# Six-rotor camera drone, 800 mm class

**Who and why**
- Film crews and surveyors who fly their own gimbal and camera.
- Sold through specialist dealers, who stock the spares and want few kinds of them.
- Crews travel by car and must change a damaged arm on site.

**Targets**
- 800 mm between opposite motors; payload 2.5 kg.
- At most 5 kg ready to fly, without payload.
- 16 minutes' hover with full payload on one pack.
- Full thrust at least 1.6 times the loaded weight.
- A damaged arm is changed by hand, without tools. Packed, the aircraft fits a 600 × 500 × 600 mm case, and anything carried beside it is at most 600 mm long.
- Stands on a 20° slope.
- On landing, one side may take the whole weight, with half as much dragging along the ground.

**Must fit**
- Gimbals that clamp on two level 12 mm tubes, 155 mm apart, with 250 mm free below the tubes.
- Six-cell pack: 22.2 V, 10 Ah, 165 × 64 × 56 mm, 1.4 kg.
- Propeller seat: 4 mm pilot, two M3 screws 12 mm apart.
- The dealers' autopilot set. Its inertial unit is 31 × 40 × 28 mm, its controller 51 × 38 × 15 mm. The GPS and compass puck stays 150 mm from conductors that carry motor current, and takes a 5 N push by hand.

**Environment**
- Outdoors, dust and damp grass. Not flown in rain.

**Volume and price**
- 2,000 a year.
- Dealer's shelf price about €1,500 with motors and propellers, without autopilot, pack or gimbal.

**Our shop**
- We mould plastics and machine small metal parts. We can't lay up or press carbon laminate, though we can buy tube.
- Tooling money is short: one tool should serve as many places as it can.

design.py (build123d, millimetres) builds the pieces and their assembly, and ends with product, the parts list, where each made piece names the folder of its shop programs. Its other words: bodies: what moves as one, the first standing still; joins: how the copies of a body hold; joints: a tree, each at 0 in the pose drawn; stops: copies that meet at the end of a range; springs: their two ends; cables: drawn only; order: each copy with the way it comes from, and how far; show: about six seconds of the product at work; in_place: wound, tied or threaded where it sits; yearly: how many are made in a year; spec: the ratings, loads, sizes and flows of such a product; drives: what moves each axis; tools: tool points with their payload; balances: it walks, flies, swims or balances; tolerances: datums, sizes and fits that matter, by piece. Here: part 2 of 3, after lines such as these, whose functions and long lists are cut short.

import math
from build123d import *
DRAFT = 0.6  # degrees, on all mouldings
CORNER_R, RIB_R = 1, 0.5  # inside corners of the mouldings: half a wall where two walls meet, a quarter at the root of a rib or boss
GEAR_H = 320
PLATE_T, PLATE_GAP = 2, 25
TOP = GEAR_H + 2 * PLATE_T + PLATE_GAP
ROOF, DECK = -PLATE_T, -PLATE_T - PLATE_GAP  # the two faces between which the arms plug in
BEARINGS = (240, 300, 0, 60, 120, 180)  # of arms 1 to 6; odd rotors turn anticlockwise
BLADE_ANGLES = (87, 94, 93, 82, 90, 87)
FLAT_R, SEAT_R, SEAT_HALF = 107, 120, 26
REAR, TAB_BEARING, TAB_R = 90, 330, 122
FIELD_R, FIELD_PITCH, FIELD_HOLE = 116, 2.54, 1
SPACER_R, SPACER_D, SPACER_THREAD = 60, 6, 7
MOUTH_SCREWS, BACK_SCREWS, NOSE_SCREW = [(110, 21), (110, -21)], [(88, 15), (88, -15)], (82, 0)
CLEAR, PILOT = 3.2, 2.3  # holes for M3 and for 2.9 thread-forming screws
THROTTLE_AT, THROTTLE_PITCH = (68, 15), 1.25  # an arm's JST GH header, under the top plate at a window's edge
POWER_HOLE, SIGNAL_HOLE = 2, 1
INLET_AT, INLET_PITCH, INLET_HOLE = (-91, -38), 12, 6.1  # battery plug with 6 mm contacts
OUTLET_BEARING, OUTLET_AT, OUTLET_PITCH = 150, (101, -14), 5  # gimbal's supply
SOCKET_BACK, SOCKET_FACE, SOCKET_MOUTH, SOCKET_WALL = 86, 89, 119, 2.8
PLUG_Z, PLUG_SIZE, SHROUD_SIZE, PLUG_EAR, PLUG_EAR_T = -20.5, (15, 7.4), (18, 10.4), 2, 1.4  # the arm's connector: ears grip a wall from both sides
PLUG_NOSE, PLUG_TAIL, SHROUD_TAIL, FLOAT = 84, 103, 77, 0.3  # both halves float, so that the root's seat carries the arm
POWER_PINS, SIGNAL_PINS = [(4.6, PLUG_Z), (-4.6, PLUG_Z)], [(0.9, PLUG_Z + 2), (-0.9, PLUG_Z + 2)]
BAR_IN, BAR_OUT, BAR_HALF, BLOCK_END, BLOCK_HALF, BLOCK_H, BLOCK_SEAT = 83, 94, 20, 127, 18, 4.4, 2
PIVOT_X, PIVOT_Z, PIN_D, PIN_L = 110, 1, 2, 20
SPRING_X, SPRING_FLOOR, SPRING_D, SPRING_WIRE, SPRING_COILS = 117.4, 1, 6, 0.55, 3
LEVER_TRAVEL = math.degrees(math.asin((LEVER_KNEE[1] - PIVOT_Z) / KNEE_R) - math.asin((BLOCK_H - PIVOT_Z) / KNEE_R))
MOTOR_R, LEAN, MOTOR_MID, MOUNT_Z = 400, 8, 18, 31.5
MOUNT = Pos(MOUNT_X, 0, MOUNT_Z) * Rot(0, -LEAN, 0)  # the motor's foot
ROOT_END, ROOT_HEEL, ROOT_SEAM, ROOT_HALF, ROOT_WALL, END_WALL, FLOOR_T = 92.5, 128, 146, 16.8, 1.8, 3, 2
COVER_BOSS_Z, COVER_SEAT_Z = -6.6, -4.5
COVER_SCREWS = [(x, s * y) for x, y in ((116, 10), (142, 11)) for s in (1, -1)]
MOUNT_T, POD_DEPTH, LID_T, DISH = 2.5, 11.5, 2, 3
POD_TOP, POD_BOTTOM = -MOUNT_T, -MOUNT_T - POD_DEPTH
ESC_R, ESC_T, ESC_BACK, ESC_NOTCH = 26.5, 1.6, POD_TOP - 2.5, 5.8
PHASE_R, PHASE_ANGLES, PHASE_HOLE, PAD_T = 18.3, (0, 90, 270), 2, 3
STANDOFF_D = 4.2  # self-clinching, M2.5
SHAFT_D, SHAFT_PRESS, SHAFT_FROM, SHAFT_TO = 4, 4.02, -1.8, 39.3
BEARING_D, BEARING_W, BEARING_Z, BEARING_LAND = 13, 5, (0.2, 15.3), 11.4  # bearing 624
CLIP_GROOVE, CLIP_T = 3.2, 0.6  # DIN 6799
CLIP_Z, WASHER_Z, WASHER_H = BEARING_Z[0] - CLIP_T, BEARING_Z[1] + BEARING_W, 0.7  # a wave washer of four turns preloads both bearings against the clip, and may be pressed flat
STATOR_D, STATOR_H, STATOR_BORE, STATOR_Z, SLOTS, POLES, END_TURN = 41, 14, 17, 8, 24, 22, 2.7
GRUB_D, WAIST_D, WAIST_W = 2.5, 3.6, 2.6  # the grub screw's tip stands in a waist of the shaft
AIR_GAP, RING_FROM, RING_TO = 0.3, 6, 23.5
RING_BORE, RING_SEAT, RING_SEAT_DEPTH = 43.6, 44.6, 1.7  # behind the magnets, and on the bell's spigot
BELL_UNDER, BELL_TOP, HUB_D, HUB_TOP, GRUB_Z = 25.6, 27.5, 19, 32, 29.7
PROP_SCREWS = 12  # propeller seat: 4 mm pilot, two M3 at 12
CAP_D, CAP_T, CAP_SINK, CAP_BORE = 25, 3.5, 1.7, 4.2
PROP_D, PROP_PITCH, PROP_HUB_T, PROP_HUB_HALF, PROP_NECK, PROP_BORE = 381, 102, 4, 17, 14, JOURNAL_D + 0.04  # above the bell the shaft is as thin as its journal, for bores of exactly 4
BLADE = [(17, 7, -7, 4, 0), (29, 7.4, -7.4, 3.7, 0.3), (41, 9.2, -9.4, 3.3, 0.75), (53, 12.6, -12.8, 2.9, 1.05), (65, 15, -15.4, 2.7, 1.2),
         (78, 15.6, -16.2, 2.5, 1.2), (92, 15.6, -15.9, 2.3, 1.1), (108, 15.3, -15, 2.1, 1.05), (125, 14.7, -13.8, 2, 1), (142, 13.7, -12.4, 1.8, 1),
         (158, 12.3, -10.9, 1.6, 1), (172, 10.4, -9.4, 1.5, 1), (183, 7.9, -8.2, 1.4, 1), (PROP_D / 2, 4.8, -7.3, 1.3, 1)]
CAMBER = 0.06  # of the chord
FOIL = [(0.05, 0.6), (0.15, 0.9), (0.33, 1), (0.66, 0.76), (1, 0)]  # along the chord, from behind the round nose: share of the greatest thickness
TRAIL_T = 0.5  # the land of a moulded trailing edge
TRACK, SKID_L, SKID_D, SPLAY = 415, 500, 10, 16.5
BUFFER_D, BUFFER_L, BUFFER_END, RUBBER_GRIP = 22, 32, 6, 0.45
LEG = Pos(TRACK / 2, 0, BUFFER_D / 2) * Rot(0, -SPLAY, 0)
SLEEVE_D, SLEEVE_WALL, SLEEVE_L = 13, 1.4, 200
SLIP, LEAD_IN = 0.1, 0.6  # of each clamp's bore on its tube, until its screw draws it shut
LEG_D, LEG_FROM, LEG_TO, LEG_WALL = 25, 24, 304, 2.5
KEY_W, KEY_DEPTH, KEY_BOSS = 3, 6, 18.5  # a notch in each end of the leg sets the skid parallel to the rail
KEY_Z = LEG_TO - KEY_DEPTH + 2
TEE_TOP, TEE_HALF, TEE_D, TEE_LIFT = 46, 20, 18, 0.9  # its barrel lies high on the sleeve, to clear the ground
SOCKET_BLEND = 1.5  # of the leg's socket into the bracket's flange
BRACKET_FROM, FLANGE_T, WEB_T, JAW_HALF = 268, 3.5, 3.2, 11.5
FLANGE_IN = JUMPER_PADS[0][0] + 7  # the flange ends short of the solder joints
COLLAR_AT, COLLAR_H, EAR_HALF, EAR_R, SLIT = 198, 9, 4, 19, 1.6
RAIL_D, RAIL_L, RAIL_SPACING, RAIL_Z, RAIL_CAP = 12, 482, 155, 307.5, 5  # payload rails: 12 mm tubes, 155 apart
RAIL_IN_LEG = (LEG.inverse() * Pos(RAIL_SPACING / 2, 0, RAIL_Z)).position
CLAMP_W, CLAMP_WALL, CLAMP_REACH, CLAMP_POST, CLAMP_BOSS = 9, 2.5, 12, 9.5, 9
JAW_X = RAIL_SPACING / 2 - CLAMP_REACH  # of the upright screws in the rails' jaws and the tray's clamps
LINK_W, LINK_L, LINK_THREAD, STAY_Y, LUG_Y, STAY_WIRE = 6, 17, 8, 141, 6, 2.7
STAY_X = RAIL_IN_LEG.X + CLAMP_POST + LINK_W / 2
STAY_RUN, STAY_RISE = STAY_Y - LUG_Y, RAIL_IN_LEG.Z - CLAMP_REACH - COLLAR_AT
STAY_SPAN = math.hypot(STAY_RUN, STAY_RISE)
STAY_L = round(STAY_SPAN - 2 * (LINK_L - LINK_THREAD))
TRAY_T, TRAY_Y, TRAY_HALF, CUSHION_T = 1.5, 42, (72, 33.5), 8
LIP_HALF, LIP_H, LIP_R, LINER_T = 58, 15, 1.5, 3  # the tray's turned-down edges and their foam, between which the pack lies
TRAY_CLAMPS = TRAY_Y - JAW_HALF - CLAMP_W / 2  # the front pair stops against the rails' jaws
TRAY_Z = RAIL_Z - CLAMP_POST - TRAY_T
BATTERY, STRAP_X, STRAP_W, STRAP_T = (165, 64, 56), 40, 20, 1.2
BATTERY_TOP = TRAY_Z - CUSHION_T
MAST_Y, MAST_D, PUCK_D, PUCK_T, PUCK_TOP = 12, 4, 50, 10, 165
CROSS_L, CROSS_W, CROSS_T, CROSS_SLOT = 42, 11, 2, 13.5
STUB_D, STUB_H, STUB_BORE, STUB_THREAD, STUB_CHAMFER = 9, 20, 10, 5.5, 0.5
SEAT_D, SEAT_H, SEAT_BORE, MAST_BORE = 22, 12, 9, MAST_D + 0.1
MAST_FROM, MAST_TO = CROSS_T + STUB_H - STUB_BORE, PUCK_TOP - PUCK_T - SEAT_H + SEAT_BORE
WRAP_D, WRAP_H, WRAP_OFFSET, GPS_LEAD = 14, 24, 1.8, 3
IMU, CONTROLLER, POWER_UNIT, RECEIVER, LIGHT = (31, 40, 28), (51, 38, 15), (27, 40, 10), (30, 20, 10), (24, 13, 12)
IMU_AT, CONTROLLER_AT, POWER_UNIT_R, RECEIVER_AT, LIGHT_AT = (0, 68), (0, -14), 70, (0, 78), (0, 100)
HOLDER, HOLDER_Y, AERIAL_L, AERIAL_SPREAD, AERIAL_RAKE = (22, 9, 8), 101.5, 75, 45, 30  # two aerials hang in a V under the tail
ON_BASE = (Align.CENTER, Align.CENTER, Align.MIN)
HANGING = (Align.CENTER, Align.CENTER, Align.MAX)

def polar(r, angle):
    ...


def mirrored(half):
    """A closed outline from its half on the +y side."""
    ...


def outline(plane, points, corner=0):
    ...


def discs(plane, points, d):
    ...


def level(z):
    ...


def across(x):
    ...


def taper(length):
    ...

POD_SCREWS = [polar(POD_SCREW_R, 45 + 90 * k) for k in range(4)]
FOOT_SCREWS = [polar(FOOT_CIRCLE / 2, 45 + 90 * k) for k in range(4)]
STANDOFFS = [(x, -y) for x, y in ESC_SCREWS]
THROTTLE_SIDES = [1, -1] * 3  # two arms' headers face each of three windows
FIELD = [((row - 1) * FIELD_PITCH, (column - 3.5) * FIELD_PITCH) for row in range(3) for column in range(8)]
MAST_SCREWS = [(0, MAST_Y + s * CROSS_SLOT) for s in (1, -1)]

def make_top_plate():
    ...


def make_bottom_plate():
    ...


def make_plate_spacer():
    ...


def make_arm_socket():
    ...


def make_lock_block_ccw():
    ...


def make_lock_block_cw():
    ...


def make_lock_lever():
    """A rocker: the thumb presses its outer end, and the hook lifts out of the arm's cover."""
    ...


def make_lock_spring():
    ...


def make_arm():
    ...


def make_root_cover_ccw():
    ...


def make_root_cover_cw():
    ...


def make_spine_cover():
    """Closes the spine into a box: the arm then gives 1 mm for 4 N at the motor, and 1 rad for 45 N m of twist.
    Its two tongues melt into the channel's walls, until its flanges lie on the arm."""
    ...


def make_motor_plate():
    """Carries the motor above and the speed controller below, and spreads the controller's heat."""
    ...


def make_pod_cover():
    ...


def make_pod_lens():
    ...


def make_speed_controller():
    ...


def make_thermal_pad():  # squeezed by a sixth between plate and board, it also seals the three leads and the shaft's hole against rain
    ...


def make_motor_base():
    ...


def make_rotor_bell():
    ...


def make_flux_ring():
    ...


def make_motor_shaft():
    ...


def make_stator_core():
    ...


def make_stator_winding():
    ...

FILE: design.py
def make_magnet_set():  # 22 segments on their spacer ring
    with BuildPart() as magnets:
        extrude(discs(level(STATOR_Z - 1), [(0, 0)], RING_BORE - 0.04), STATOR_H + 1)
        Hole(STATOR_D / 2 + AIR_GAP)
        with BuildSketch(level(STATOR_Z)):
            with PolarLocations(RING_BORE / 2, POLES):
                Rectangle(5, 1.1)
        extrude(amount=STATOR_H, mode=Mode.SUBTRACT)
    return magnets.part


def make_propeller_cap():
    with BuildPart() as cap:
        Cylinder(CAP_D / 2, CAP_T, align=ON_BASE)
        chamfer(cap.edges().filter_by(GeomType.CIRCLE).sort_by(Axis.Z)[-1], 1)
        Hole(CAP_BORE / 2)
        with Locations((PROP_SCREWS / 2, 0, CAP_T), (-PROP_SCREWS / 2, 0, CAP_T)):
            CounterBoreHole(CLEAR / 2, 3, CAP_SINK)
    return cap.part


def chord_line(row, y):
    """The height of a blade section's chord at y. The leading edge stays under the hub's top."""
    r, lead, _, thick, share = row
    slope = share * PROP_PITCH / (2 * math.pi * r)
    return PROP_HUB_T / 2 + min(0, 1.3 - lead * slope) + y * slope


def blend(row):
    """From 0 at the flat hub to 1 in the aerofoil."""
    return min(row[4] / 0.9, 1)


def camber_line(row, t):
    """y and height of a section's middle, from the leading edge (t = 0) to the trailing edge."""
    _, lead, trail, _, _ = row
    y = lead + (trail - lead) * t
    return y, chord_line(row, y) + blend(row) * CAMBER * (lead - trail) * 4 * t * (1 - t)


def blade_section(row, hand):
    """An aerofoil with a round nose and a thin trailing edge; at the hub, a rectangle."""
    r, thick, share = row[0], row[3], blend(row)
    nose = FOIL[0][0]

    def skin(t, bulge, side):
        y, z = camber_line(row, t - (1 - share) * nose * (t == nose))
        return r, hand * y, z + side * (thick + share * (max(bulge * thick, TRAIL_T) - thick)) / 2

    back, face = ([skin(t, bulge, side) for t, bulge in FOIL] for side in (1, -1))
    y, z = camber_line(row, 0)
    steps = [t for t, _ in FOIL]
    return Face(Wire([Edge.make_spline(back, parameters=steps), Edge.make_line(back[-1], face[-1]), Edge.make_spline(face, parameters=steps),
                      Edge.make_spline([face[0], (r, hand * y, z), back[0]], parameters=[0, 0.5, 1])]))


def propeller(hand):
    """hand 1 turns anticlockwise, seen from above."""
    with BuildPart() as blade:
        loft([blade_section(row, hand) for row in BLADE])
    with BuildPart() as prop:
        Box(2 * PROP_HUB_HALF, PROP_NECK, PROP_HUB_T, align=ON_BASE)
        with PolarLocations(0, 2):
            add(blade.part)
        extrude(discs(Plane.XY, [(0, 0)], PROP_BORE), PROP_HUB_T, mode=Mode.SUBTRACT)
        extrude(discs(Plane.XY, [(PROP_SCREWS / 2, 0), (-PROP_SCREWS / 2, 0)], CLEAR), PROP_HUB_T, mode=Mode.SUBTRACT)
    return prop.part


# Each propeller is balanced on a mandrel to 1 g mm, by sanding the underside of its heavier blade.
def make_propeller_ccw():
    return propeller(1)


def make_propeller_cw():
    return propeller(-1)


# ================================================================ landing gear

def clamp_bore(d, width):
    """For a tube of that diameter along z, with a lead-in at both ends."""
    r, half = (d + SLIP) / 2, width / 2
    side = [(0, half), (r + LEAD_IN, half), (r, half - LEAD_IN)]
    with BuildPart() as bore:
        revolve(outline(Plane.XZ, side + [(x, -z) for x, z in reversed(side)]), Axis.Z)
    return bore.part


def bracket_web():
    under, start = GEAR_H - FLANGE_T, RAIL_SPACING / 2 + 5
    return outline(Plane.XZ, [(start, under + 1), (start, RAIL_Z - 5), (113, 282), (108, under + 1)])


def bracket_jaw():
    """A ring for the rail, with its ears, the neck that it hangs by and the web that braces it."""
    rail_x = RAIL_SPACING / 2
    with BuildPart() as jaw:
        with BuildSketch(Plane.XZ) as side:
            with Locations((rail_x, RAIL_Z)):
                Circle(RAIL_D / 2 + CLAMP_WALL)
            with Locations((JAW_X + 1, RAIL_Z)):
                RectangleRounded(10, 2 * EAR_HALF, 1.5)
            fillet(side.vertices().filter_by_position(Axis.X, JAW_X, rail_x), CORNER_R)
            with Locations((rail_x, GEAR_H - FLANGE_T)):
                Rectangle(3.4, 3)
        extrude(amount=JAW_HALF, both=True, taper=DRAFT)
        extrude(bracket_web(), WEB_T / 2, both=True)
        fillet(jaw.edges(Select.NEW).group_by(SortBy.LENGTH)[-1], CORNER_R)
        extrude(discs(level(RAIL_Z + 2), [(JAW_X, 0)], 6.4), CLAMP_BOSS - 1.5)
    return jaw.part


def bracket_body():
    """Under a side arm's socket: a slit socket for the leg and a jaw for the rail."""
    outer, rail_x = LEG_D / 2 + LEG_WALL, RAIL_SPACING / 2
    under, ear_z = GEAR_H - FLANGE_T, BRACKET_FROM + 6
    leg_side = Plane(LEG * Rot(90, 0, 0))
    with BuildPart() as bracket:
        extrude(discs(Plane(LEG).offset(BRACKET_FROM), [(0, 0)], 2 * outer), 70)
        split(bisect_by=level(under + 1), keep=Keep.BOTTOM)
        plan = mirrored([(FLANGE_IN - 0.5, 0), (FLANGE_IN, 16), (83, 21), (106, SEAT_HALF), (117, SEAT_HALF), (135, 8), (135.5, 0)])
        with BuildPart() as flange:
            extrude(outline(level(under), plan, 3), FLANGE_T)
            extrude(outline(Plane.YZ, [(0, under), (30, under + taper(30)), (30, GEAR_H), (-30, GEAR_H), (-30, under + taper(30))]), 150, mode=Mode.INTERSECT)
        fillet(bracket.edges(Select.NEW), SOCKET_BLEND)
        extrude(bracket_web(), WEB_T / 2, both=True)
        fillet([edge for edge in bracket.edges(Select.NEW) if abs(edge.center().Y) > WEB_T / 2 - 0.1], CORNER_R)
        add(bracket_jaw())
        with BuildSketch(leg_side):
            with Locations((2.5 - EAR_R, ear_z)):
                SlotOverall(13, 8)
        extrude(amount=EAR_HALF, both=True, taper=DRAFT)
        fillet(bracket.edges(Select.NEW), CORNER_R)
        extrude(discs(leg_side, [(0, KEY_Z)], 6.8), -KEY_BOSS, taper=DRAFT)
        fillet(bracket.edges(Select.NEW), CORNER_R)
        extrude(discs(Plane(LEG).offset(LEG_TO), [(0, 0)], LEG_D - 2.4), 24, taper=DRAFT, mode=Mode.SUBTRACT)
        with BuildSketch(Plane(LEG * Pos(0, 0, BRACKET_FROM) * Rot(0, -90, 0))):  # the slit ends round
            SlotOverall(2 * (ear_z + 10 - BRACKET_FROM), SLIT)
        extrude(amount=EAR_R + 6, mode=Mode.SUBTRACT)
        extrude(discs(leg_side, [(-EAR_R, ear_z)], CLEAR), EAR_HALF, both=True, mode=Mode.SUBTRACT)
        with BuildSketch(Plane.XZ):
            with Locations((rail_x, RAIL_Z)):
                Rectangle(2 * CLAMP_REACH, SLIT, align=(Align.MAX, Align.CENTER))
        extrude(amount=JAW_HALF + 1, both=True, taper=-DRAFT, mode=Mode.SUBTRACT)
        for mouth, d in ((Plane(LEG).offset(BRACKET_FROM), LEG_D), *[(Plane((rail_x, s * JAW_HALF, RAIL_Z), z_dir=(0, -s, 0)), RAIL_D) for s in (1, -1)]):  # lead-ins
            extrude(discs(mouth, [(0, 0)], d + SLIP + 2 * LEAD_IN), 2 * LEAD_IN, taper=45, mode=Mode.SUBTRACT)
    return bracket.part


def make_leg_bracket():
    with BuildPart() as bracket:
        add(bracket_body())
        extrude(discs(Plane(LEG).offset(BRACKET_FROM), [(0, 0)], LEG_D + SLIP), LEG_TO - BRACKET_FROM, mode=Mode.SUBTRACT)
        extrude(discs(Plane.XZ, [(RAIL_SPACING / 2, RAIL_Z)], RAIL_D + SLIP), JAW_HALF, both=True, mode=Mode.SUBTRACT)
        extrude(discs(level(RAIL_Z), [(JAW_X, 0)], CLEAR), -EAR_HALF - 1, mode=Mode.SUBTRACT)
        extrude(discs(level(RAIL_Z), [(JAW_X, 0)], PILOT), CLAMP_BOSS + 1, mode=Mode.SUBTRACT)
        extrude(discs(Plane(LEG * Rot(90, 0, 0)), [(0, KEY_Z)], PILOT), -KEY_BOSS, mode=Mode.SUBTRACT)
        extrude(discs(level(GEAR_H - FLANGE_T), MOUTH_SCREWS + BACK_SCREWS, CLEAR), FLANGE_T, mode=Mode.SUBTRACT)
    return bracket.part


def make_leg_collar():
    outer, face = LEG_D / 2 + LEG_WALL, STAY_X + LINK_W / 2
    with BuildPart() as collar:
        with BuildSketch():
            Circle(outer)
            with Locations((EAR_R - 2, 0)):
                RectangleRounded(12, 2 * EAR_HALF, 1)
        extrude(amount=COLLAR_H / 2, both=True, taper=DRAFT)
        extrude(discs(across(face), [(LUG_Y, 0), (-LUG_Y, 0)], 6.4), -face - 8)
        add(clamp_bore(LEG_D, COLLAR_H), mode=Mode.SUBTRACT)
        with BuildSketch():
            Rectangle(2 * EAR_R, SLIT, align=(Align.MIN, Align.CENTER))
        extrude(amount=COLLAR_H, both=True, mode=Mode.SUBTRACT)
        extrude(discs(Plane.XZ, [(EAR_R, 0)], CLEAR), EAR_HALF, both=True, mode=Mode.SUBTRACT)
        extrude(discs(across(face), [(LUG_Y, 0), (-LUG_Y, 0)], PILOT), 8.5, mode=Mode.SUBTRACT)
    return collar.part


def clamp_hole():
    with BuildPart() as hole:
        extrude(discs(Plane.YZ, [(-CLAMP_REACH, 0)], CLEAR), CLAMP_POST + 1, taper=-DRAFT)
        extrude(discs(Plane.YZ, [(-CLAMP_REACH, 0)], PILOT + 0.1), -CLAMP_BOSS - 0.5, taper=DRAFT)
    return hole.part


def make_rail_clamp():
    """A slit ring on the rail, which lies along z; its screw forms a thread in the boss, and also holds a stay or the battery tray on the post."""
    with BuildPart() as clamp:
        with BuildSketch():
            Circle(RAIL_D / 2 + CLAMP_WALL)
            with Locations((0, 1 - CLAMP_REACH)):
                RectangleRounded(2 * EAR_HALF, 10, 1)
        extrude(amount=CLAMP_W / 2, both=True, taper=DRAFT)
        extrude(discs(across(2), [(-CLAMP_REACH, 0)], 6.8), CLAMP_POST - 2)
        extrude(discs(across(-2), [(-CLAMP_REACH, 0)], 6.4), 2 - CLAMP_BOSS)
        add(clamp_bore(RAIL_D, CLAMP_W), mode=Mode.SUBTRACT)
        with BuildSketch():
            Rectangle(SLIT, 2 * CLAMP_REACH, align=(Align.CENTER, Align.MAX))
        extrude(amount=CLAMP_W, both=True, mode=Mode.SUBTRACT)
        add(clamp_hole(), mode=Mode.SUBTRACT)
    return clamp.part


def tee_room(spigot):
    """Cores the spigot down to the barrel."""
    with BuildPart() as room:
        revolve(outline(Plane.XZ, [(0, 6), (6, 6), (spigot - 2.2, LEG_FROM - 6), (spigot - 2.2 + taper(TEE_TOP - LEG_FROM + 6), TEE_TOP), (0, TEE_TOP)]), Axis.Z)
        extrude(discs(Plane.XZ, [(0, TEE_LIFT)], TEE_D + 0.1), TEE_HALF, both=True, mode=Mode.SUBTRACT)
        fillet(room.edges(Select.NEW).filter_by(GeomType.BSPLINE), CORNER_R)
    return room.part


def make_skid_tee():
    """Its spigot is bonded into the leg, and its key stands in the leg's notch. Sleeve and skid are centred in the bonding jig."""
    outer, spigot, cross = LEG_D / 2 + 0.4, LEG_D / 2 - 1.05, SLEEVE_D / 2 + 0.03
    with BuildPart() as tee:
        revolve(outline(Plane.XZ, [(0, 3), (7.6, 3), (outer, LEG_FROM - 5), (outer, LEG_FROM), (spigot, LEG_FROM), (spigot, TEE_TOP - 0.6), (spigot - 0.6, TEE_TOP), (0, TEE_TOP)]), Axis.Z)
        extrude(discs(Plane.XZ, [(0, TEE_LIFT)], TEE_D), TEE_HALF, both=True, taper=DRAFT)
        fillet(tee.edges(Select.NEW), CORNER_R)
        add(tee_room(spigot), mode=Mode.SUBTRACT)
        with BuildSketch(level(LEG_FROM)):
            with Locations((0, spigot)):
                Rectangle(KEY_W - 0.1, 2)
        extrude(amount=KEY_DEPTH - 2, taper=2)
        extrude(discs(Plane.XZ, [(0, 0)], 2 * cross), TEE_HALF, both=True, taper=-DRAFT, mode=Mode.SUBTRACT)
        for end in (Plane.XZ.offset(-TEE_HALF), -Plane.XZ.offset(TEE_HALF)):  # lead-ins
            extrude(discs(end, [(0, 0)], 2 * (cross + taper(TEE_HALF) + 0.3)), 0.6, taper=45, mode=Mode.SUBTRACT)
    return tee.part


def tube(d, wall, length, lead_in=0.3):
    with BuildPart() as piece:
        Cylinder(d / 2, length)
        if lead_in:
            chamfer(piece.edges().filter_by(GeomType.CIRCLE), lead_in)
        Hole(d / 2 - wall)
    return piece.part


def make_skid_sleeve():
    return tube(SLEEVE_D, SLEEVE_WALL, SLEEVE_L, lead_in=0)


def make_leg_tube():
    length = LEG_TO - LEG_FROM
    with BuildPart() as leg:
        add(tube(LEG_D, 1, length))
        with Locations(*[(0, LEG_D / 2, s * length / 2) for s in (1, -1)]):
            Box(KEY_W, 4, 2 * KEY_DEPTH, mode=Mode.SUBTRACT)
    return leg.part


def make_skid_tube():
    return tube(SKID_D, 1, SKID_L - 2 * BUFFER_END)


def make_rail():
    return tube(RAIL_D, 1, RAIL_L - 2 * RAIL_CAP)


def make_skid_buffer():
    """An egg with two grooves; z = 0 is its outer end."""
    r, grip = BUFFER_D / 2, SKID_D / 2 - RUBBER_GRIP / 2
    with BuildPart() as buffer:
        with BuildSketch(Plane.XZ):
            with BuildLine():
                Polyline((r - 3.5, 0), (0, 0), (0, -BUFFER_END), (grip, -BUFFER_END), (grip, 1 - BUFFER_L), (grip + 0.6, -BUFFER_L), (r - 2.8, -BUFFER_L))
                ThreePointArc((r - 2.8, -BUFFER_L), (r, -BUFFER_L / 2 - 1), (r - 3.5, 0))
            make_face()
            with Locations((r + 0.1, -12), (r - 0.7, -27)):
                Circle(1.2, mode=Mode.SUBTRACT)
        revolve(axis=Axis.Z)
    return buffer.part


def make_rail_cap():
    r, plug = RAIL_D / 2, RAIL_D / 2 - 1 + RUBBER_GRIP / 2
    with BuildPart() as cap:
        revolve(outline(Plane.XZ, [(0, RAIL_CAP), (r, RAIL_CAP), (r, 0), (plug, 0), (plug, -7), (plug - 0.6, -8), (3, -8), (2.7, 2), (0, 2)]), Axis.Z)
        fillet(cap.edges().filter_by(GeomType.CIRCLE).sort_by(Axis.Z)[-1], 2.5)
    return cap.part


def make_stay():
    with BuildPart() as stay:
        Cylinder(STAY_WIRE / 2, STAY_L)
        with Locations(*[(0, 0, s * (STAY_L - LINK_THREAD - 3) / 2) for s in (1, -1)]):
            Cylinder(1.5, LINK_THREAD + 3)
    return stay.part


def make_ball_link():  # ball and socket as one piece, since neither moves once both ends are screwed on
    """Its eye lies along x, its shank along z."""
    with BuildPart() as link:
        extrude(discs(Plane.YZ, [(0, 0)], 9), 2.2, both=True)
        extrude(discs(Plane.YZ, [(0, 0)], 5.4), LINK_W / 2, both=True)
        revolve(outline(Plane.XZ, [(0, 3), (1.9, 3), (2.6, 7), (2.6, LINK_L), (1.5, LINK_L), (1.5, LINK_L - LINK_THREAD - 1.5), (0, LINK_L - LINK_THREAD - 1.5)]), Axis.Z)
        extrude(discs(Plane.YZ, [(0, 0)], 3.05), LINK_W, both=True, mode=Mode.SUBTRACT)
    return link.part


# ================================================================ battery and autopilot

TRAY_SCREWS = [(x, y) for x in (JAW_X, -JAW_X) for y in (TRAY_CLAMPS, -TRAY_CLAMPS)]


def tray_outline():
    with BuildSketch() as tray:
        RectangleRounded(2 * TRAY_HALF[0], 2 * TRAY_HALF[1], 4)
        RectangleRounded(44, 34, 6, mode=Mode.SUBTRACT)
        with Locations((STRAP_X + 3, 0), (-STRAP_X - 3, 0)):
            RectangleRounded(28, 34, 6, mode=Mode.SUBTRACT)
        with Locations(*TRAY_SCREWS):
            Circle(CLEAR / 2 + 0.1, mode=Mode.SUBTRACT)
    return tray.sketch


def make_battery_tray():
    with BuildPart() as tray:
        extrude(tray_outline(), TRAY_T)
        with BuildSketch(Plane.YZ):
            with Locations((TRAY_HALF[1], -LIP_R)):
                Circle(LIP_R + TRAY_T)
                Circle(LIP_R, mode=Mode.SUBTRACT)
                Rectangle(LIP_H, LIP_H, align=(Align.MIN, Align.MIN), mode=Mode.INTERSECT)
            with Locations((TRAY_HALF[1] + LIP_R, -LIP_R)):
                Rectangle(TRAY_T, LIP_H - LIP_R, align=(Align.MIN, Align.MAX))
            mirror(about=Plane.YZ)
        extrude(amount=LIP_HALF, both=True)
        fillet(tray.edges().filter_by(Axis.Y).group_by(Axis.Z)[0], 4)
    return tray.part


def cushion_outline():
    with BuildSketch() as cushion:
        RectangleRounded(2 * JAW_X - 10, BATTERY[1] - 2, 4)
        RectangleRounded(2 * JAW_X - 30, 34, 4, mode=Mode.SUBTRACT)
    return cushion.sketch


def make_battery_cushion():
    with BuildPart() as cushion:
        extrude(cushion_outline(), CUSHION_T)
    return cushion.part


def make_lip_liner():
    with BuildPart() as liner:
        with BuildSketch():
            RectangleRounded(2 * LIP_HALF, LIP_H - LIP_R, 4)
        extrude(amount=LINER_T)
    return liner.part


def make_battery():
    with BuildPart() as battery:
        Box(*BATTERY, align=HANGING)
        fillet(battery.edges().filter_by(Axis.X), 3)
    return battery.part


def make_battery_strap():
    """Round the battery and the tray; z = 0 is the battery's top."""
    half, tray, top, low = BATTERY[1] / 2, TRAY_HALF[1] + LIP_R + TRAY_T, CUSHION_T + TRAY_T, -BATTERY[2]
    side = [(half, low), (tray, CUSHION_T - LIP_H), (tray, top - 1.7), (tray - 1.7, top)]
    inside = side + [(-y, z) for y, z in reversed(side)]
    with BuildPart() as strap:
        with BuildSketch(Plane.YZ):
            Polygon(*inside, align=None)
            offset(amount=STRAP_T)
            Polygon(*inside, align=None, mode=Mode.SUBTRACT)
        extrude(amount=STRAP_W / 2, both=True)
    return strap.part


def cross_outline():
    with BuildSketch() as cross:
        Rectangle(CROSS_L, CROSS_W)
        Rectangle(CROSS_W, CROSS_L)
        fillet(cross.vertices(), 2)
        Circle(CLEAR / 2, mode=Mode.SUBTRACT)
        with PolarLocations(CROSS_SLOT, 4):
            SlotOverall(8.5, CLEAR, mode=Mode.SUBTRACT)
    return cross.sketch


def make_mast_foot():
    with BuildPart() as foot:
        extrude(cross_outline(), CROSS_T)
    return foot.part


def make_mast_stub():
    with BuildPart() as stub:
        Cylinder(STUB_D / 2, STUB_H, align=ON_BASE)
        chamfer(stub.edges().filter_by(GeomType.CIRCLE), STUB_CHAMFER)
        with Locations(level(STUB_H)):
            Hole(MAST_BORE / 2, STUB_BORE)
        with Locations(-Plane.XY):  # M3 from under the plate
            Hole(1.5, STUB_THREAD)
            Hole(1.25, STUB_THREAD + 2)
    return stub.part


def seat_profile():
    return [(3.2, 0), (3.5, 0.3), (3.5, SEAT_H - 4), (5.5, SEAT_H - 2), (SEAT_D / 2, SEAT_H - 2), (SEAT_D / 2, SEAT_H)]


def make_mast_seat():
    with BuildPart() as seat:
        revolve(outline(Plane.XZ, [(0, 0), *seat_profile(), (0, SEAT_H)]), Axis.Z)
        with Locations(-Plane.XY):
            Hole(MAST_BORE / 2, SEAT_BORE)
    return seat.part


def make_mast():
    with BuildPart() as mast:
        Cylinder(MAST_D / 2, MAST_TO - MAST_FROM, align=ON_BASE)
    return mast.part


WRAP_LEAD = -WRAP_OFFSET - 3.2


def make_mast_sleeve():
    """Holds the GPS lead to the mast."""
    with BuildPart() as sleeve:
        with Locations((0, -WRAP_OFFSET)):
            Cylinder(WRAP_D / 2, WRAP_H, align=ON_BASE)
        chamfer(sleeve.edges().filter_by(GeomType.CIRCLE), 0.8)
        Hole(MAST_D / 2 - 0.1)
        with Locations((0, WRAP_LEAD)):
            Hole(GPS_LEAD / 2 + 0.2)
            Box(GPS_LEAD - 1, WRAP_D / 2, WRAP_H, align=(Align.CENTER, Align.MAX, Align.MIN), mode=Mode.SUBTRACT)  # the lead is pressed in from the side
    return sleeve.part


def make_gps_puck():
    r = PUCK_D / 2
    with BuildPart() as puck:
        with BuildSketch(Plane.XZ):
            with BuildLine():
                Polyline((r - 12, PUCK_T), (0, PUCK_T), (0, 0), (r - 1.5, 0), (r, 1.5), (r, 3), (r - 0.4, 3.2), (r, 3.4))
                Spline((r, 3.4), (r - 4, PUCK_T - 2), (r - 12, PUCK_T), tangents=((0, 1), (-1, 0)))
            make_face()
        revolve(axis=Axis.Z)
        with Locations((*polar(r - 4, -70), 1)):  # the lead's strain relief
            Cylinder(2.8, 6, align=HANGING)
    return puck.part


def unit(size, sockets):
    """A cased unit with keyed sockets: (angle of the side, place along it, height)."""
    with BuildPart() as case:
        Box(*size, align=ON_BASE)
        fillet(case.edges().filter_by(Axis.Z), 2.5)
        chamfer(case.faces().sort_by(Axis.Z)[-1].edges(), 0.8)
        for angle, along, height in sockets:
            with Locations(Rot(0, 0, angle) * Pos(size[angle // 90 % 2] / 2, along, height)):
                Box(4, 7, 4.5)
    return case.part


def make_inertial_unit():
    return unit(IMU, [(270, 8, 12)])


def make_flight_controller():
    return unit(CONTROLLER, [(90, -8, 12), (90, 16, 5), (0, 10, 5), (0, -9, 8), (180, 10, 8)])


def make_power_unit():
    return unit(POWER_UNIT, [(180, 10, 5), (180, -10, 7), (0, 0, 5)])


def make_receiver():
    return unit(RECEIVER, [(180, 0, 5)])


def aerial_planes():
    """The mouth of each guide tube in the holder; its z points to the tip."""
    out, rest = polar(1, 90 - AERIAL_SPREAD)
    back, down = polar(rest, 90 - AERIAL_RAKE)
    return [Plane((s * 3, -HOLDER[1] / 2 - 1, -HOLDER[2] / 2), z_dir=(s * out, back, -down)) for s in (1, -1)]


def make_aerial_holder():
    """Two plastic tubes, square to each other, hold the aerials' ends clear of copper, carbon and battery."""
    with BuildPart() as holder:
        Box(*HOLDER, align=HANGING)
        fillet(holder.edges().filter_by(Axis.Z), 2)
        for mouth in aerial_planes():
            extrude(discs(mouth, [(0, 0)], 3.2), AERIAL_L)
            extrude(discs(mouth.offset(-1), [(0, 0)], 1.8), AERIAL_L, mode=Mode.SUBTRACT)
    return holder.part


def make_status_light():
    return unit(LIGHT, [(0, 0, 6)])


def make_signal_header():
    with BuildPart() as header:
        Box(3 * FIELD_PITCH, 8 * FIELD_PITCH, 2.5, align=HANGING)
        with Locations(*[(x, y, -8.5) for x, y in FIELD]):
            Box(0.64, 0.64, 8.5 + PLATE_T + 0.8, align=ON_BASE)
    return header.part


def make_signal_plug():
    with BuildPart() as plug:
        Box(3 * FIELD_PITCH, 8 * FIELD_PITCH, 12, align=HANGING)
        with Locations(*FIELD):
            Box(0.6, 0.6, 6.5, align=HANGING, mode=Mode.SUBTRACT)
    return plug.part


def make_throttle_header():
    """JST GH, two poles, side entry; it hangs from z = 0 and opens toward +y."""
    with BuildPart() as header:
        with Locations((0, 0.4)):
            Box(5.75, 4.1, 4.25, align=HANGING)
        with Locations((0, 1, -0.6)):
            Box(3.85, 3.6, 3.2, align=HANGING, mode=Mode.SUBTRACT)
        with Locations((0, 0.9, -3)):  # window for the latch
            Box(2.6, 1.3, 2, align=HANGING, mode=Mode.SUBTRACT)
    return header.part

def make_throttle_plug():
    with BuildPart() as plug:
        with Locations((0, 2.05, -0.65)):
            Box(3.75, 5.7, 3.1, align=HANGING)
        latch = [(4.9, -3), (4.9, -4.8), (0.4, -4.8), (0.4, -4.3), (1.5, -3.9), (1.5, -4.3), (4.2, -4.3), (4.2, -3)]
        extrude(outline(Plane.YZ, latch), 1.2, both=True)
    return plug.part


def inlet_plan(z, grow):
    """The battery plug's keyed outline."""
    x, y = 6 + grow, 13 + grow
    return outline(level(z), [(-x, -y + 3), (3 - x, -y), (x - 3, -y), (x, 3 - y), (x, y), (-x, y)])


def make_battery_inlet():
    pins = [(0, s * INLET_PITCH / 2) for s in (1, -1)]
    with BuildPart() as inlet:
        extrude(inlet_plan(0, 0), -22)
        extrude(inlet_plan(-22, -1), 10, mode=Mode.SUBTRACT)
        extrude(discs(level(-20), pins, INLET_HOLE - 0.1), 20 + PLATE_T + 1)
    return inlet.part


def make_battery_plug():
    with BuildPart() as plug:
        extrude(inlet_plan(-22, 0), -18)
        extrude(inlet_plan(-22, -1), 9.5)
        extrude(discs(level(-21), [(0, s * INLET_PITCH / 2) for s in (1, -1)], INLET_HOLE - 0.1), 9, mode=Mode.SUBTRACT)
    return plug.part


def make_gimbal_outlet():
    pins = [(0, s * OUTLET_PITCH / 2) for s in (1, -1)]
    with BuildPart() as outlet:
        with Locations((7, 0)):
            Box(20, 10, 5.4, align=ON_BASE)
        extrude(discs(Plane.XY, pins, POWER_HOLE - 0.2), -PLATE_T - 1)
        extrude(discs(across(17), [(y, 2.7) for _, y in pins], 2), -7, mode=Mode.SUBTRACT)
    return outlet.part


# ================================================================ standard parts

def keyed(x, size):
    """The connector's section at x; two cut corners let it mate one way only."""
    y, z = size[0] / 2, size[1] / 2
    return outline(across(x), [(-y, PLUG_Z - z), (y, PLUG_Z - z), (y, PLUG_Z + z - 1.5), (y - 1.5, PLUG_Z + z), (1.5 - y, PLUG_Z + z), (-y, PLUG_Z + z - 1.5)])


def ears(wall, width, low, high):
    """A flange before and one behind a wall that stands from x to x."""
    y = width / 2 + PLUG_EAR
    with BuildPart() as flanges:
        for x, way in zip(wall, (-1, 1)):
            extrude(outline(across(x + way * 0.2), [(-y, low), (y, low), (y, high), (-y, high)]), way * PLUG_EAR_T)
    return flanges.part


def make_arm_plug():
    half = PLUG_SIZE[1] / 2
    with BuildPart() as plug:
        extrude(keyed(PLUG_NOSE, PLUG_SIZE), PLUG_TAIL - PLUG_NOSE)
        chamfer(plug.faces().sort_by(Axis.X)[0].edges(), 0.7)
        add(ears((ROOT_END + 0.1, ROOT_END + END_WALL + 0.2), PLUG_SIZE[0], PLUG_Z - half, PLUG_Z + half))
        for pins, room, d in ((POWER_PINS, 4.2, 3.5), (SIGNAL_PINS, 1.4, 0.8)):
            extrude(discs(across(PLUG_NOSE), pins, room), 6, mode=Mode.SUBTRACT)
            extrude(discs(across(PLUG_NOSE + 0.5), pins, d), 6)
    return plug.part


def make_frame_socket():  # its sprung contacts aren't drawn
    mouth = SOCKET_FACE + 0.3 + PLUG_EAR_T
    with BuildPart() as shroud:
        extrude(keyed(SHROUD_TAIL, SHROUD_SIZE), mouth - SHROUD_TAIL)
        add(ears((SOCKET_BACK, SOCKET_FACE + 0.1), SHROUD_SIZE[0], DECK + FLOAT, PLUG_Z + SHROUD_SIZE[1] / 2))
        extrude(keyed(PLUG_NOSE - 0.5, [size + 0.2 for size in PLUG_SIZE]), mouth - PLUG_NOSE + 0.5, mode=Mode.SUBTRACT)
    return shroud.part


def cap_screw(d, length):
    """ISO 4762."""
    head, key = {2.5: (4.5, 2), 3: (5.5, 2.5)}[d]
    with BuildPart() as screw:
        revolve(outline(Plane.XZ, [(0, d), (head / 2 - 0.25, d), (head / 2, d - 0.3), (head / 2, 0), (d / 2, 0), (d / 2, 0.35 - length), (d / 2 - 0.35, -length), (0, -length)]), Axis.Z)
        with BuildSketch(level(d)):
            RegularPolygon(key / 2, 6, major_radius=False)
        extrude(amount=-0.55 * d, mode=Mode.SUBTRACT)
    return screw.part


def button_screw(length, d=3):
    """ISO 7380."""
    r, high, key = {2.5: (2.35, 1.4, 1.5), 3: (2.85, 1.65, 2)}[d]
    with BuildPart() as screw:
        dome = [(0, high), (0.45 * r, high), (0.74 * r, 0.7 * high), (0.91 * r, 0.4 * high), (r, 0.15 * high)]
        revolve(outline(Plane.XZ, [*dome, (r, 0), (d / 2, 0), (d / 2, 0.35 - length), (d / 2 - 0.35, -length), (0, -length)]), Axis.Z)
        with BuildSketch(level(high)):
            RegularPolygon(key / 2, 6, major_radius=False)
        extrude(amount=-1, mode=Mode.SUBTRACT)
    return screw.part


def tapping_screw(d, length):
    """Pan head, thread-forming."""
    r, high = 0.95 * d, 0.83 * d
    with BuildPart() as screw:
        revolve(outline(Plane.XZ, [(0, high), (0.66 * r, high), (r, 0.58 * high), (r, 0), (d / 2, 0), (d / 2, 0.8 * d - length), (0.1 * d, -length), (0, -length)]), Axis.Z)
        with BuildSketch(level(high)):
            Rectangle(r, 0.22 * d)
            Rectangle(0.22 * d, r)
        extrude(amount=-0.5 * high, mode=Mode.SUBTRACT)
    return screw.part


def make_grub_screw():
    with BuildPart() as screw:
        revolve(outline(Plane.XZ, [(0, 0), (1.25, 0), (1.25, -5.7), (0.95, -6), (0, -6)]), Axis.Z)
        with BuildSketch():
            RegularPolygon(0.65, 6, major_radius=False)
        extrude(amount=-2.3, mode=Mode.SUBTRACT)
    return screw.part


def make_lock_nut():
    with BuildPart() as nut:
        with BuildSketch():
            RegularPolygon(2.75, 6, major_radius=False)
        extrude(amount=2.4)
        with Locations((0, 0, 2.4)):
            Cone(2.6, 2.2, 1.6, align=ON_BASE)
        Hole(1.5)
    return nut.part


def make_lock_pin():
    with BuildPart() as pin:
        Cylinder(PIN_D / 2, PIN_L, align=ON_BASE)
        chamfer(pin.edges().filter_by(GeomType.CIRCLE), 0.2)
    return pin.part


def make_shaft_clip():
    with BuildPart() as clip:
        with BuildSketch():
            Circle(3.5)
            Circle(CLIP_GROOVE / 2, mode=Mode.SUBTRACT)
            Rectangle(4, 2.7, align=(Align.MIN, Align.CENTER), mode=Mode.SUBTRACT)
        extrude(amount=CLIP_T)
    return clip.part


def plain_ring(bore, d, height):
    with BuildPart() as ring:
        Cylinder(d / 2, height, align=ON_BASE)
        Hole(bore / 2)
    return ring.part


def make_outer_ring():
    """With its two shields, which lie below its faces."""
    with BuildPart() as ring:
        add(plain_ring(6.96, BEARING_D, BEARING_W))
        for z, depth in ((0, 0.3), (BEARING_W, -0.3)):
            extrude(discs(level(z), [(0, 0)], 10.2), depth, mode=Mode.SUBTRACT)
    return ring.part


# ================================================================ places

DOWN = Rot(180, 0, 0)
TO_X, FROM_X, TO_Y, FROM_Y = Rot(0, 90, 0), Rot(0, -90, 0), Rot(-90, 0, 0), Rot(90, 0, 0)  # where a piece's z points
SEATS = [Rot(0, 0, bearing) * Pos(0, 0, TOP) for bearing in BEARINGS]
MOTORS = [seat * MOUNT for seat in SEATS]
ROTORS = [motor * Rot(0, 0, angle) for motor, angle in zip(MOTORS, BLADE_ANGLES)]
SIDES = [Location(), Rot(0, 0, 180)]
LEGS = [side * LEG for side in SIDES]
SIDE_SEATS = [k for k, bearing in enumerate(BEARINGS) if bearing % 180 == 0]
PLAIN_SEATS = [k for k in range(6) if k not in SIDE_SEATS]
MAST = Pos(0, MAST_Y, TOP)
ON_DECK = Pos(0, 0, TOP + DECK)
TAB = Rot(0, 0, TAB_BEARING) * Pos(FIELD_R, 0, TOP + ROOF)
POWER_UNIT_AT = Rot(0, 0, 30) * ON_DECK * Pos(POWER_UNIT_R, 0)
STAY_CLAMPS = [leg * Pos(RAIL_IN_LEG.X, s * STAY_Y, RAIL_IN_LEG.Z) * FROM_Y for leg in LEGS for s in (1, -1)]
TRAY_CLAMP_AT = [Pos(math.copysign(RAIL_SPACING / 2, x), TRAY_Y + y, RAIL_Z) * Location(Plane((0, 0, 0), (0, 0, -1), (0, -math.copysign(1, x), 0))) for x, y in TRAY_SCREWS]
STAYS = [leg * Pos(STAY_X, s * LUG_Y, COLLAR_AT) * Rot(-s * math.degrees(math.atan2(STAY_RUN, STAY_RISE)), 0, 0) for leg in LEGS for s in (1, -1)]
LEG_CLAMPS = [leg * Pos(x, 0, z) for leg in LEGS for x, z in ((-EAR_R, BRACKET_FROM + 6), (EAR_R, COLLAR_AT))]
THROTTLES = [seat * Pos(THROTTLE_AT[0], s * THROTTLE_AT[1], ROOF) * Rot(0, 0, 90 - 90 * s) for seat, s in zip(SEATS, THROTTLE_SIDES)]
INLET = Pos(*INLET_AT, GEAR_H)
UNDER_TAIL = Pos(0, HOLDER_Y, GEAR_H)
PROP_TOP = HUB_TOP + PROP_HUB_T

if __name__ == "__main__":
    socket, spacer, lever, spring, pin = make_arm_socket(), make_plate_spacer(), make_lock_lever(), make_lock_spring(), make_lock_pin()
    block_ccw, block_cw, root_cover_ccw, root_cover_cw = make_lock_block_ccw(), make_lock_block_cw(), make_root_cover_ccw(), make_root_cover_cw()
    arm, spine_cover, pod_cover, lens = make_arm(), make_spine_cover(), make_pod_cover(), make_pod_lens()
    motor_plate, esc, pad, arm_plug, frame_socket = make_motor_plate(), make_speed_controller(), make_thermal_pad(), make_arm_plug(), make_frame_socket()
    throttle_header, throttle_plug, standoff = make_throttle_header(), make_throttle_plug(), plain_ring(2.5, STANDOFF_D, -ESC_BACK)
    base, core, winding, bell, flux_ring, magnets = make_motor_base(), make_stator_core(), make_stator_winding(), make_rotor_bell(), make_flux_ring(), make_magnet_set()
    shaft, clip, grub, cap, ccw, cw = make_motor_shaft(), make_shaft_clip(), make_grub_screw(), make_propeller_cap(), make_propeller_ccw(), make_propeller_cw()
    outer_ring, inner_ring, wave_washer = make_outer_ring(), plain_ring(SHAFT_D, 6.9, BEARING_W), plain_ring(4.2, 6.4, WASHER_H)
    bracket, collar, tee, clamp, stay, link = make_leg_bracket(), make_leg_collar(), make_skid_tee(), make_rail_clamp(), make_stay(), make_ball_link()
    leg_tube, skid, sleeve, rail, buffer, rail_cap = make_leg_tube(), make_skid_tube(), make_skid_sleeve(), make_rail(), make_skid_buffer(), make_rail_cap()
    short_tapper, long_tapper, small_tapper, nut, strap = tapping_screw(2.9, 9.5), tapping_screw(2.9, 13), tapping_screw(2.5, 10), make_lock_nut(), make_battery_strap()
    m3x6, m3x8, m3x10, m3x12, pod_screw = button_screw(6), button_screw(8), button_screw(10), button_screw(12), cap_screw(2.5, 16)
    clamp_screw, tray_screw, stay_screw, board_screw, liner = cap_screw(3, 14), tapping_screw(2.9, 19), tapping_screw(2.9, 25), button_screw(6, 2.5), make_lip_liner()
    assembly = Compound(children=[
        Pos(0, 0, GEAR_H) * make_bottom_plate(),  # Bottom plate-1
        Pos(0, 0, TOP + ROOF) * make_top_plate(),  # Top plate-1
        *[seat * socket for seat in SEATS],  # Arm socket
        *[seat * frame_socket for seat in SEATS],  # Frame socket
        *[place * throttle_header for place in THROTTLES],  # Throttle header
        *[place * throttle_plug for place in THROTTLES],  # Throttle plug
        *[seat * Pos(SPACER_R, 0, DECK) * spacer for seat in SEATS],  # Plate spacer
        *[seat * Pos(SPACER_R, 0, z) * way * m3x8 for z, way in ((DECK - PLATE_T, DOWN), (0, Location())) for seat in SEATS],  # Spacer screw with thread lock
        *[SEATS[k] * Pos(x, y, DECK - PLATE_T) * DOWN * short_tapper for k in PLAIN_SEATS for x, y in MOUTH_SCREWS + BACK_SCREWS],  # Bottom plate screw
        *[seat * Pos(x, y) * short_tapper for seat in SEATS for x, y in (*MOUTH_SCREWS, NOSE_SCREW)],  # Top plate screw
        *[seat * block_ccw for seat in SEATS[0::2]],  # Lock block CCW
        *[seat * block_cw for seat in SEATS[1::2]],  # Lock block CW
        *[seat * lever for seat in SEATS],  # Lock lever
        *[seat * Pos(PIVOT_X, -PIN_L / 2, PIVOT_Z) * TO_Y * pin for seat in SEATS],  # Lock pin
        *[seat * Pos(SPRING_X, 0, SPRING_FLOOR) * spring for seat in SEATS],  # Lock spring
        *[seat * Pos(x, y, BLOCK_SEAT) * long_tapper for seat in SEATS for x, y in BACK_SCREWS],  # Lock screw
        *[seat * arm for seat in SEATS],  # Arm
        *[seat * arm_plug for seat in SEATS],  # Arm plug
        *[seat * root_cover_ccw for seat in SEATS[0::2]],  # Root cover CCW
        *[seat * root_cover_cw for seat in SEATS[1::2]],  # Root cover CW
        *[seat * Pos(x, y, COVER_SEAT_Z) * small_tapper for seat in SEATS for x, y in COVER_SCREWS],  # Root cover screw
        *[seat * spine_cover for seat in SEATS],  # Spine cover
        *[motor * pod_cover for motor in MOTORS],  # Pod cover
        *[motor * Pos(0, 0, POD_BOTTOM - DISH) * lens for motor in MOTORS],  # Pod lens
        *[motor * Pos(0, 0, ESC_BACK) * DOWN * esc for motor in MOTORS],  # Speed controller
        *[motor * Pos(x, y) * DOWN * standoff for motor in MOTORS for x, y in STANDOFFS],  # Board standoff
        *[motor * Pos(x, y, ESC_BACK - ESC_T) * DOWN * board_screw for motor in MOTORS for x, y in STANDOFFS],  # Board screw with thread lock
        *[motor * Pos(0, 0, POD_TOP - PAD_T) * pad for motor in MOTORS],  # Thermal pad
        *[motor * motor_plate for motor in MOTORS],  # Motor plate
        *[motor * Pos(x, y, POD_BOTTOM - LID_T) * DOWN * pod_screw for motor in MOTORS for x, y in POD_SCREWS],  # Pod screw with thread lock
        *[motor * Pos(x, y, POD_TOP) * DOWN * m3x6 for motor in MOTORS for x, y in FOOT_SCREWS],  # Motor screw with thread lock
        *[motor * base for motor in MOTORS],  # Motor base
        *[motor * core for motor in MOTORS],  # Stator core
        *[motor * winding for motor in MOTORS],  # Stator winding
        *[motor * Pos(0, 0, z) * outer_ring for motor in MOTORS for z in BEARING_Z],  # Bearing outer ring
        *[rotor * Pos(0, 0, z) * inner_ring for rotor in ROTORS for z in BEARING_Z],  # Bearing inner ring
        *[rotor * bell for rotor in ROTORS],  # Rotor bell
        *[rotor * flux_ring for rotor in ROTORS],  # Flux ring
        *[rotor * magnets for rotor in ROTORS],  # Rotor magnets
        *[rotor * shaft for rotor in ROTORS],  # Motor shaft
        *[rotor * Pos(0, 0, CLIP_Z) * clip for rotor in ROTORS],  # Shaft clip
        *[rotor * Pos(0, 0, WASHER_Z) * wave_washer for rotor in ROTORS],  # Wave washer
        *[rotor * Pos(0, -WAIST_D / 2 - 6, GRUB_Z) * FROM_Y * grub for rotor in ROTORS],  # Grub screw with thread lock
        *[rotor * Pos(0, 0, HUB_TOP) * ccw for rotor in ROTORS[0::2]],  # Propeller CCW
        *[rotor * Pos(0, 0, HUB_TOP) * cw for rotor in ROTORS[1::2]],  # Propeller CW
        *[rotor * Pos(0, 0, PROP_TOP) * cap for rotor in ROTORS],  # Propeller cap
        *[rotor * Pos(s * PROP_SCREWS / 2, 0, PROP_TOP + CAP_T - CAP_SINK) * m3x12 for rotor in ROTORS for s in (1, -1)],  # Cap screw with thread lock
        *[side * bracket for side in SIDES],  # Leg bracket
        *[side * Pos(x, y, GEAR_H - FLANGE_T + taper(abs(y) - 2)) * DOWN * long_tapper for side in SIDES for x, y in MOUTH_SCREWS + BACK_SCREWS],  # Bracket screw
        *[side * Pos(JAW_X, 0, RAIL_Z - EAR_HALF) * DOWN * long_tapper for side in SIDES],  # Rail screw
        *[leg * Pos(0, KEY_BOSS, KEY_Z) * TO_Y * short_tapper for leg in LEGS],  # Leg key screw
        *[leg * Pos(0, 0, (LEG_FROM + LEG_TO) / 2) * leg_tube for leg in LEGS],  # Leg tube
        *[leg * Pos(0, 0, COLLAR_AT) * collar for leg in LEGS],  # Leg collar
        *[place * Pos(0, -EAR_HALF) * FROM_Y * clamp_screw for place in LEG_CLAMPS],  # Leg clamp screw
        *[place * Pos(0, EAR_HALF) * TO_Y * nut for place in LEG_CLAMPS],  # Leg clamp nut
        *[leg * tee for leg in LEGS],  # Skid tee
        *[leg * TO_Y * sleeve for leg in LEGS],  # Skid sleeve
        *[leg * TO_Y * skid for leg in LEGS],  # Skid tube
        *[leg * way * Pos(0, 0, SKID_L / 2) * buffer for leg in LEGS for way in (TO_Y, FROM_Y)],  # Skid buffer
        *[side * Pos(RAIL_SPACING / 2, 0, RAIL_Z) * TO_Y * rail for side in SIDES],  # Payload rail
        *[side * Pos(RAIL_SPACING / 2, 0, RAIL_Z) * way * Pos(0, 0, RAIL_L / 2 - RAIL_CAP) * rail_cap for side in SIDES for way in (TO_Y, FROM_Y)],  # Rail cap
        *[place * clamp for place in STAY_CLAMPS + TRAY_CLAMP_AT],  # Rail clamp
        *[place * Pos(CLAMP_POST + LINK_W, -CLAMP_REACH) * TO_X * stay_screw for place in STAY_CLAMPS],  # Stay screw
        *[place * Pos(0, 0, STAY_SPAN / 2) * stay for place in STAYS],  # Stay
        *[place * end * link for place in STAYS for end in (Location(), Pos(0, 0, STAY_SPAN) * DOWN)],  # Ball link
        *[place * Pos(-LINK_W / 2, 0) * FROM_X * long_tapper for place in STAYS],  # Link screw
        Pos(0, TRAY_Y, TRAY_Z) * make_battery_tray(),  # Battery tray-1
        *[Pos(x, TRAY_Y + y, TRAY_Z) * DOWN * tray_screw for x, y in TRAY_SCREWS],  # Tray screw
        Pos(0, TRAY_Y, BATTERY_TOP) * make_battery_cushion(),  # Battery cushion-1
        *[Pos(0, TRAY_Y, TRAY_Z - (LIP_H + LIP_R) / 2) * side * Pos(0, TRAY_HALF[1] + LIP_R) * FROM_Y * liner for side in SIDES],  # Lip liner
        Pos(0, TRAY_Y, BATTERY_TOP) * make_battery(),  # Battery-1
        *[Pos(x, TRAY_Y, BATTERY_TOP) * strap for x in (STRAP_X, -STRAP_X)],  # Battery strap
        INLET * make_battery_inlet(),  # Battery inlet-1
        INLET * make_battery_plug(),  # Battery plug-1
        Rot(0, 0, OUTLET_BEARING) * ON_DECK * Pos(*OUTLET_AT) * make_gimbal_outlet(),  # Gimbal outlet-1
        ON_DECK * Pos(*IMU_AT) * make_inertial_unit(),  # Inertial unit-1
        ON_DECK * Pos(*CONTROLLER_AT) * make_flight_controller(),  # Flight controller-1
        POWER_UNIT_AT * make_power_unit(),  # Power unit-1
        Pos(*RECEIVER_AT, GEAR_H) * DOWN * make_receiver(),  # Receiver-1
        UNDER_TAIL * make_aerial_holder(),  # Aerial holder-1
        ON_DECK * Pos(*LIGHT_AT) * make_status_light(),  # Status light-1
        TAB * make_signal_header(),  # Signal header-1
        TAB * Pos(0, 0, -2.5) * make_signal_plug(),  # Signal plug-1
        MAST * make_mast_foot(),  # Mast foot-1
        MAST * Pos(0, 0, CROSS_T) * make_mast_stub(),  # Mast stub-1
        MAST * Pos(0, 0, ROOF) * DOWN * m3x8,  # Stub screw with thread lock-1
        *[Pos(x, y, TOP + CROSS_T) * m3x10 for x, y in MAST_SCREWS],  # Foot screw
        *[Pos(x, y, TOP + ROOF) * DOWN * nut for x, y in MAST_SCREWS],  # Foot nut
        MAST * Pos(0, 0, MAST_FROM) * make_mast(),  # Mast-1
        MAST * Pos(0, 0, CROSS_T + STUB_H) * make_mast_sleeve(),  # Mast sleeve-1
        MAST * Pos(0, 0, MAST_TO - SEAT_BORE) * make_mast_seat(),  # Mast seat-1
        MAST * Pos(0, 0, PUCK_TOP - PUCK_T) * make_gps_puck(),  # GPS puck-1
    ])


# ================================================================ the product

UP, BELOW = [0, 0, 1], [0, 0, -1]
NYLON = {"material": "PA6-GF30", "finish": "#26282d plastic"}
BLACK_ALLOY = {"material": "aluminium 6061-T6", "finish": "#1a1b1e anodised"}
BRIGHT_ALLOY = {"material": "aluminium 6061-T6", "finish": "aluminium"}
RUBBER = {"material": "rubber EPDM", "finish": "black rubber"}
BOARD = {"material": "FR4", "finish": "#24272d plastic"}
CARBON = {"material": "carbon fibre", "finish": "#2b2c2f plastic"}
STAINLESS = {"finish": "stainless steel"}
SHORT_TAPPER, LONG_TAPPER, SMALL_TAPPER = ({"bought": f"TAPPING {size}", **STAINLESS} for size in ("2.9x9.5", "2.9x13", "2.5x10"))
LOCK_NUT = {"bought": "ISO10511 M3", **STAINLESS}
CONNECTOR = "keyed slide-in panel connector, gold-plated, 2 power contacts 3.5 mm 40 A and 2 signal contacts"
STATOR = "wound stator 4114, 41 x 14, 24 slots, for a brushless motor of 320 rpm/V, 22.2 V, 360 W"


def at(place, *point):
    return [round(v, 3) for v in (place * Pos(*point)).position]


def way(place, *direction):
    return [round(v, 5) for v in ((place * Pos(*direction)).position - place.position).normalized()]


def of(name, k, each=1):
    """The copies of a piece that belong to arm or side k."""
    return [f"{name}-{k * each + n + 1}" for n in range(each)]


def one(name, k):
    return f"{name}-{k + 1}"


def every(name, count):
    return of(name, 0, count)


def put(copies, direction, travel, **more):
    return {"put": [copies] if isinstance(copies, str) else copies, "from": direction, "travel": travel, **more}


def group(name, first, *steps):
    return {"group": name, "steps": [{"put": [first]}, *steps]}


def arm_copies(k):
    single = ("Arm", "Arm plug", "Spine cover", "Pod cover", "Pod lens", "Speed controller", "Thermal pad", "Motor plate", "Motor base", "Stator core", "Stator winding")
    several = (("Root cover screw", 4), ("Board standoff", 2), ("Board screw with thread lock", 2), ("Pod screw with thread lock", 4), ("Motor screw with thread lock", 4), ("Bearing outer ring", 2))
    return [one(name, k) for name in single] + [of_hand("Root cover", k)] + [copy for name, each in several for copy in of(name, k, each)]


def of_hand(name, k):
    """Arm k's copy of a piece that is made in two hands."""
    return one(f"{name} CW" if k % 2 else f"{name} CCW", k // 2)


def propeller_of(k):
    return of_hand("Propeller", k)


def rotor_copies(k):
    single = ("Rotor bell", "Flux ring", "Rotor magnets", "Motor shaft", "Shaft clip", "Wave washer", "Grub screw with thread lock", "Propeller cap")
    return [one(name, k) for name in single] + [propeller_of(k)] + of("Bearing inner ring", k, 2) + of("Cap screw with thread lock", k, 2)


def arm_joins(k):
    pairs = [("Spine cover", "Arm", "weld"),  # ultrasonic, a shear joint; the harness is drawn through afterwards
             ("Throttle header", "Top plate", "solder"), ("Throttle plug", "Throttle header", "snap"),
             ("Pod lens", "Pod cover", "glue"), ("Thermal pad", "Motor plate", "glue"), ("Stator core", "Motor base", "glue"), ("Flux ring", "Rotor bell", "glue"),
             ("Rotor magnets", "Flux ring", "glue"), ("Motor shaft", "Rotor bell", "press"), ("Shaft clip", "Motor shaft", "snap"), ("Lock pin", "Lock lever", "press")]
    sets = [("Board standoff", 2, "Motor plate", "press"), ("Bearing outer ring", 2, "Motor base", "press")]  # the shaft slides in the inner rings, which their balls hold against clip and wave washer
    return [[one(a, k), one(b, 0 if b == "Top plate" else k), how] for a, b, how in pairs] + [[copy, one(host, k), how] for name, each, host, how in sets for copy in of(name, k, each)]


def side_joins(k):
    pairs = [("Leg tube", "Leg bracket", "clamp"), ("Payload rail", "Leg bracket", "clamp"), ("Leg collar", "Leg tube", "clamp"),
             ("Leg tube", "Skid tee", "glue"), ("Skid sleeve", "Skid tee", "glue"), ("Skid tube", "Skid sleeve", "glue")]
    return [*[[one(a, k), one(b, k), how] for a, b, how in pairs],
            *[[copy, one("Payload rail", k), "clamp"] for copy in of("Rail clamp", k, 2) + of("Rail clamp", k + 2, 2)],
            *[[copy, one("Payload rail", k), "press"] for copy in of("Rail cap", k, 2)],
            *[[copy, one("Skid tube", k), "press"] for copy in of("Skid buffer", k, 2)]]


def arm_joints(k):
    n, seat, motor = k + 1, SEATS[k], MOTORS[k]
    return [{"name": f"lock {n}", "type": "hinge", "on": "frame", "moves": f"lever {n}", "at": at(seat, PIVOT_X, 0, PIVOT_Z), "axis": way(seat, 0, 1, 0), "range": [0, round(LEVER_TRAVEL, 2)]},
            {"name": f"plug {n}", "type": "slide", "on": "frame", "moves": f"arm {n}", "at": at(seat, ROOT_END, 0, (ROOF + DECK) / 2), "axis": way(seat, 1, 0, 0), "range": [0, 45],
             "comes_out": True, "after": {f"lock {n}": round(LEVER_TRAVEL, 2)}, "holds_by": [one("Lock lever", k), of_hand("Root cover", k)]},
            {"name": f"rotor {n}", "type": "hinge", "on": f"arm {n}", "moves": f"rotor {n}", "at": at(motor, 0, 0, MOTOR_MID), "axis": way(motor, 0, 0, 1)}]


def socket_steps(k):
    return [group(f"socket {k + 1}", one("Arm socket", k), put(one("Frame socket", k), BELOW, 15)), put(f"@socket {k + 1}", UP, 30)]


def lock_steps(k):
    return [group(f"lock {k + 1}", of_hand("Lock block", k), put(one("Lock spring", k), UP, 10), put(one("Lock lever", k), UP, 15), put(one("Lock pin", k), way(SEATS[k], 0, 1, 0), 35)),
            put(f"@lock {k + 1}", UP, 15), put(of("Lock screw", k, 2), UP, 20)]


def arm_steps(k):
    n, seat, rotor = k + 1, SEATS[k], ROTORS[k]
    up, down = way(rotor, 0, 0, 1), way(rotor, 0, 0, -1)
    bearings = list(zip(of("Bearing outer ring", k, 2), of("Bearing inner ring", k, 2)))
    return [group(f"bell {n}", one("Flux ring", k), put(one("Rotor magnets", k), down, 20), put(one("Rotor bell", k), up, 10), put(one("Motor shaft", k), down, 40),
                  put(one("Grub screw with thread lock", k), way(rotor, 0, -1, 0), 25), put(one("Wave washer", k), down, 25)),  # then balanced, with putty in the bell
            group(f"plate {n}", one("Motor plate", k), put(of("Board standoff", k, 2), up, 10)),
            group(f"drive {n}", one("Motor base", k), put(list(bearings[0]), down, 10), put(list(bearings[1]), up, 10), put([one("Stator core", k), one("Stator winding", k)], up, 20),
                  put(f"@bell {n}", up, 30), put(one("Shaft clip", k), way(rotor, -1, 0, 0), 30), put(f"@plate {n}", down, 10),
                  put(of("Motor screw with thread lock", k, 4), down, 10), put(one("Thermal pad", k), down, 10), put(one("Speed controller", k), down, 15),
                  put(of("Board screw with thread lock", k, 2), down, 15)),  # the phase leads come through the board, and are soldered on its open face
            group(f"pod {n}", one("Pod cover", k), put(one("Pod lens", k), up, 20)),
            group(f"arm {n}", one("Arm", k), put(one("Spine cover", k), BELOW, 20), put(one("Arm plug", k), UP, 25), put(of_hand("Root cover", k), UP, 20),
                  put(of("Root cover screw", k, 4), UP, 15), put(f"@drive {n}", up, 20),  # the harness is soldered from below and the joints are varnished, before the cover goes on
                  put(f"@pod {n}", down, 20), put(of("Pod screw with thread lock", k, 4), down, 20)),
            put(f"@arm {n}", way(seat, 1, 0, 0), 50), *lock_steps(k),
            put(propeller_of(k), up, 15), put(one("Propeller cap", k), up, 10), put(of("Cap screw with thread lock", k, 2), up, 15)]


def tray_steps():
    """The tray slides onto both rails with its clamps loose, until they meet the jaws; then its screws are drawn tight."""
    return [put(every("Payload rail", 2), [0, 1, 0], 380), put(every("Rail screw", 2), BELOW, 20),
            group("tray", "Battery tray-1", put(of("Rail clamp", 1, 4), UP, 10), put(every("Tray screw", 4), BELOW, 25), put("Battery cushion-1", BELOW, 20), put(every("Lip liner", 2), BELOW, 20)),
            put("@tray", [0, 1, 0], 240)]
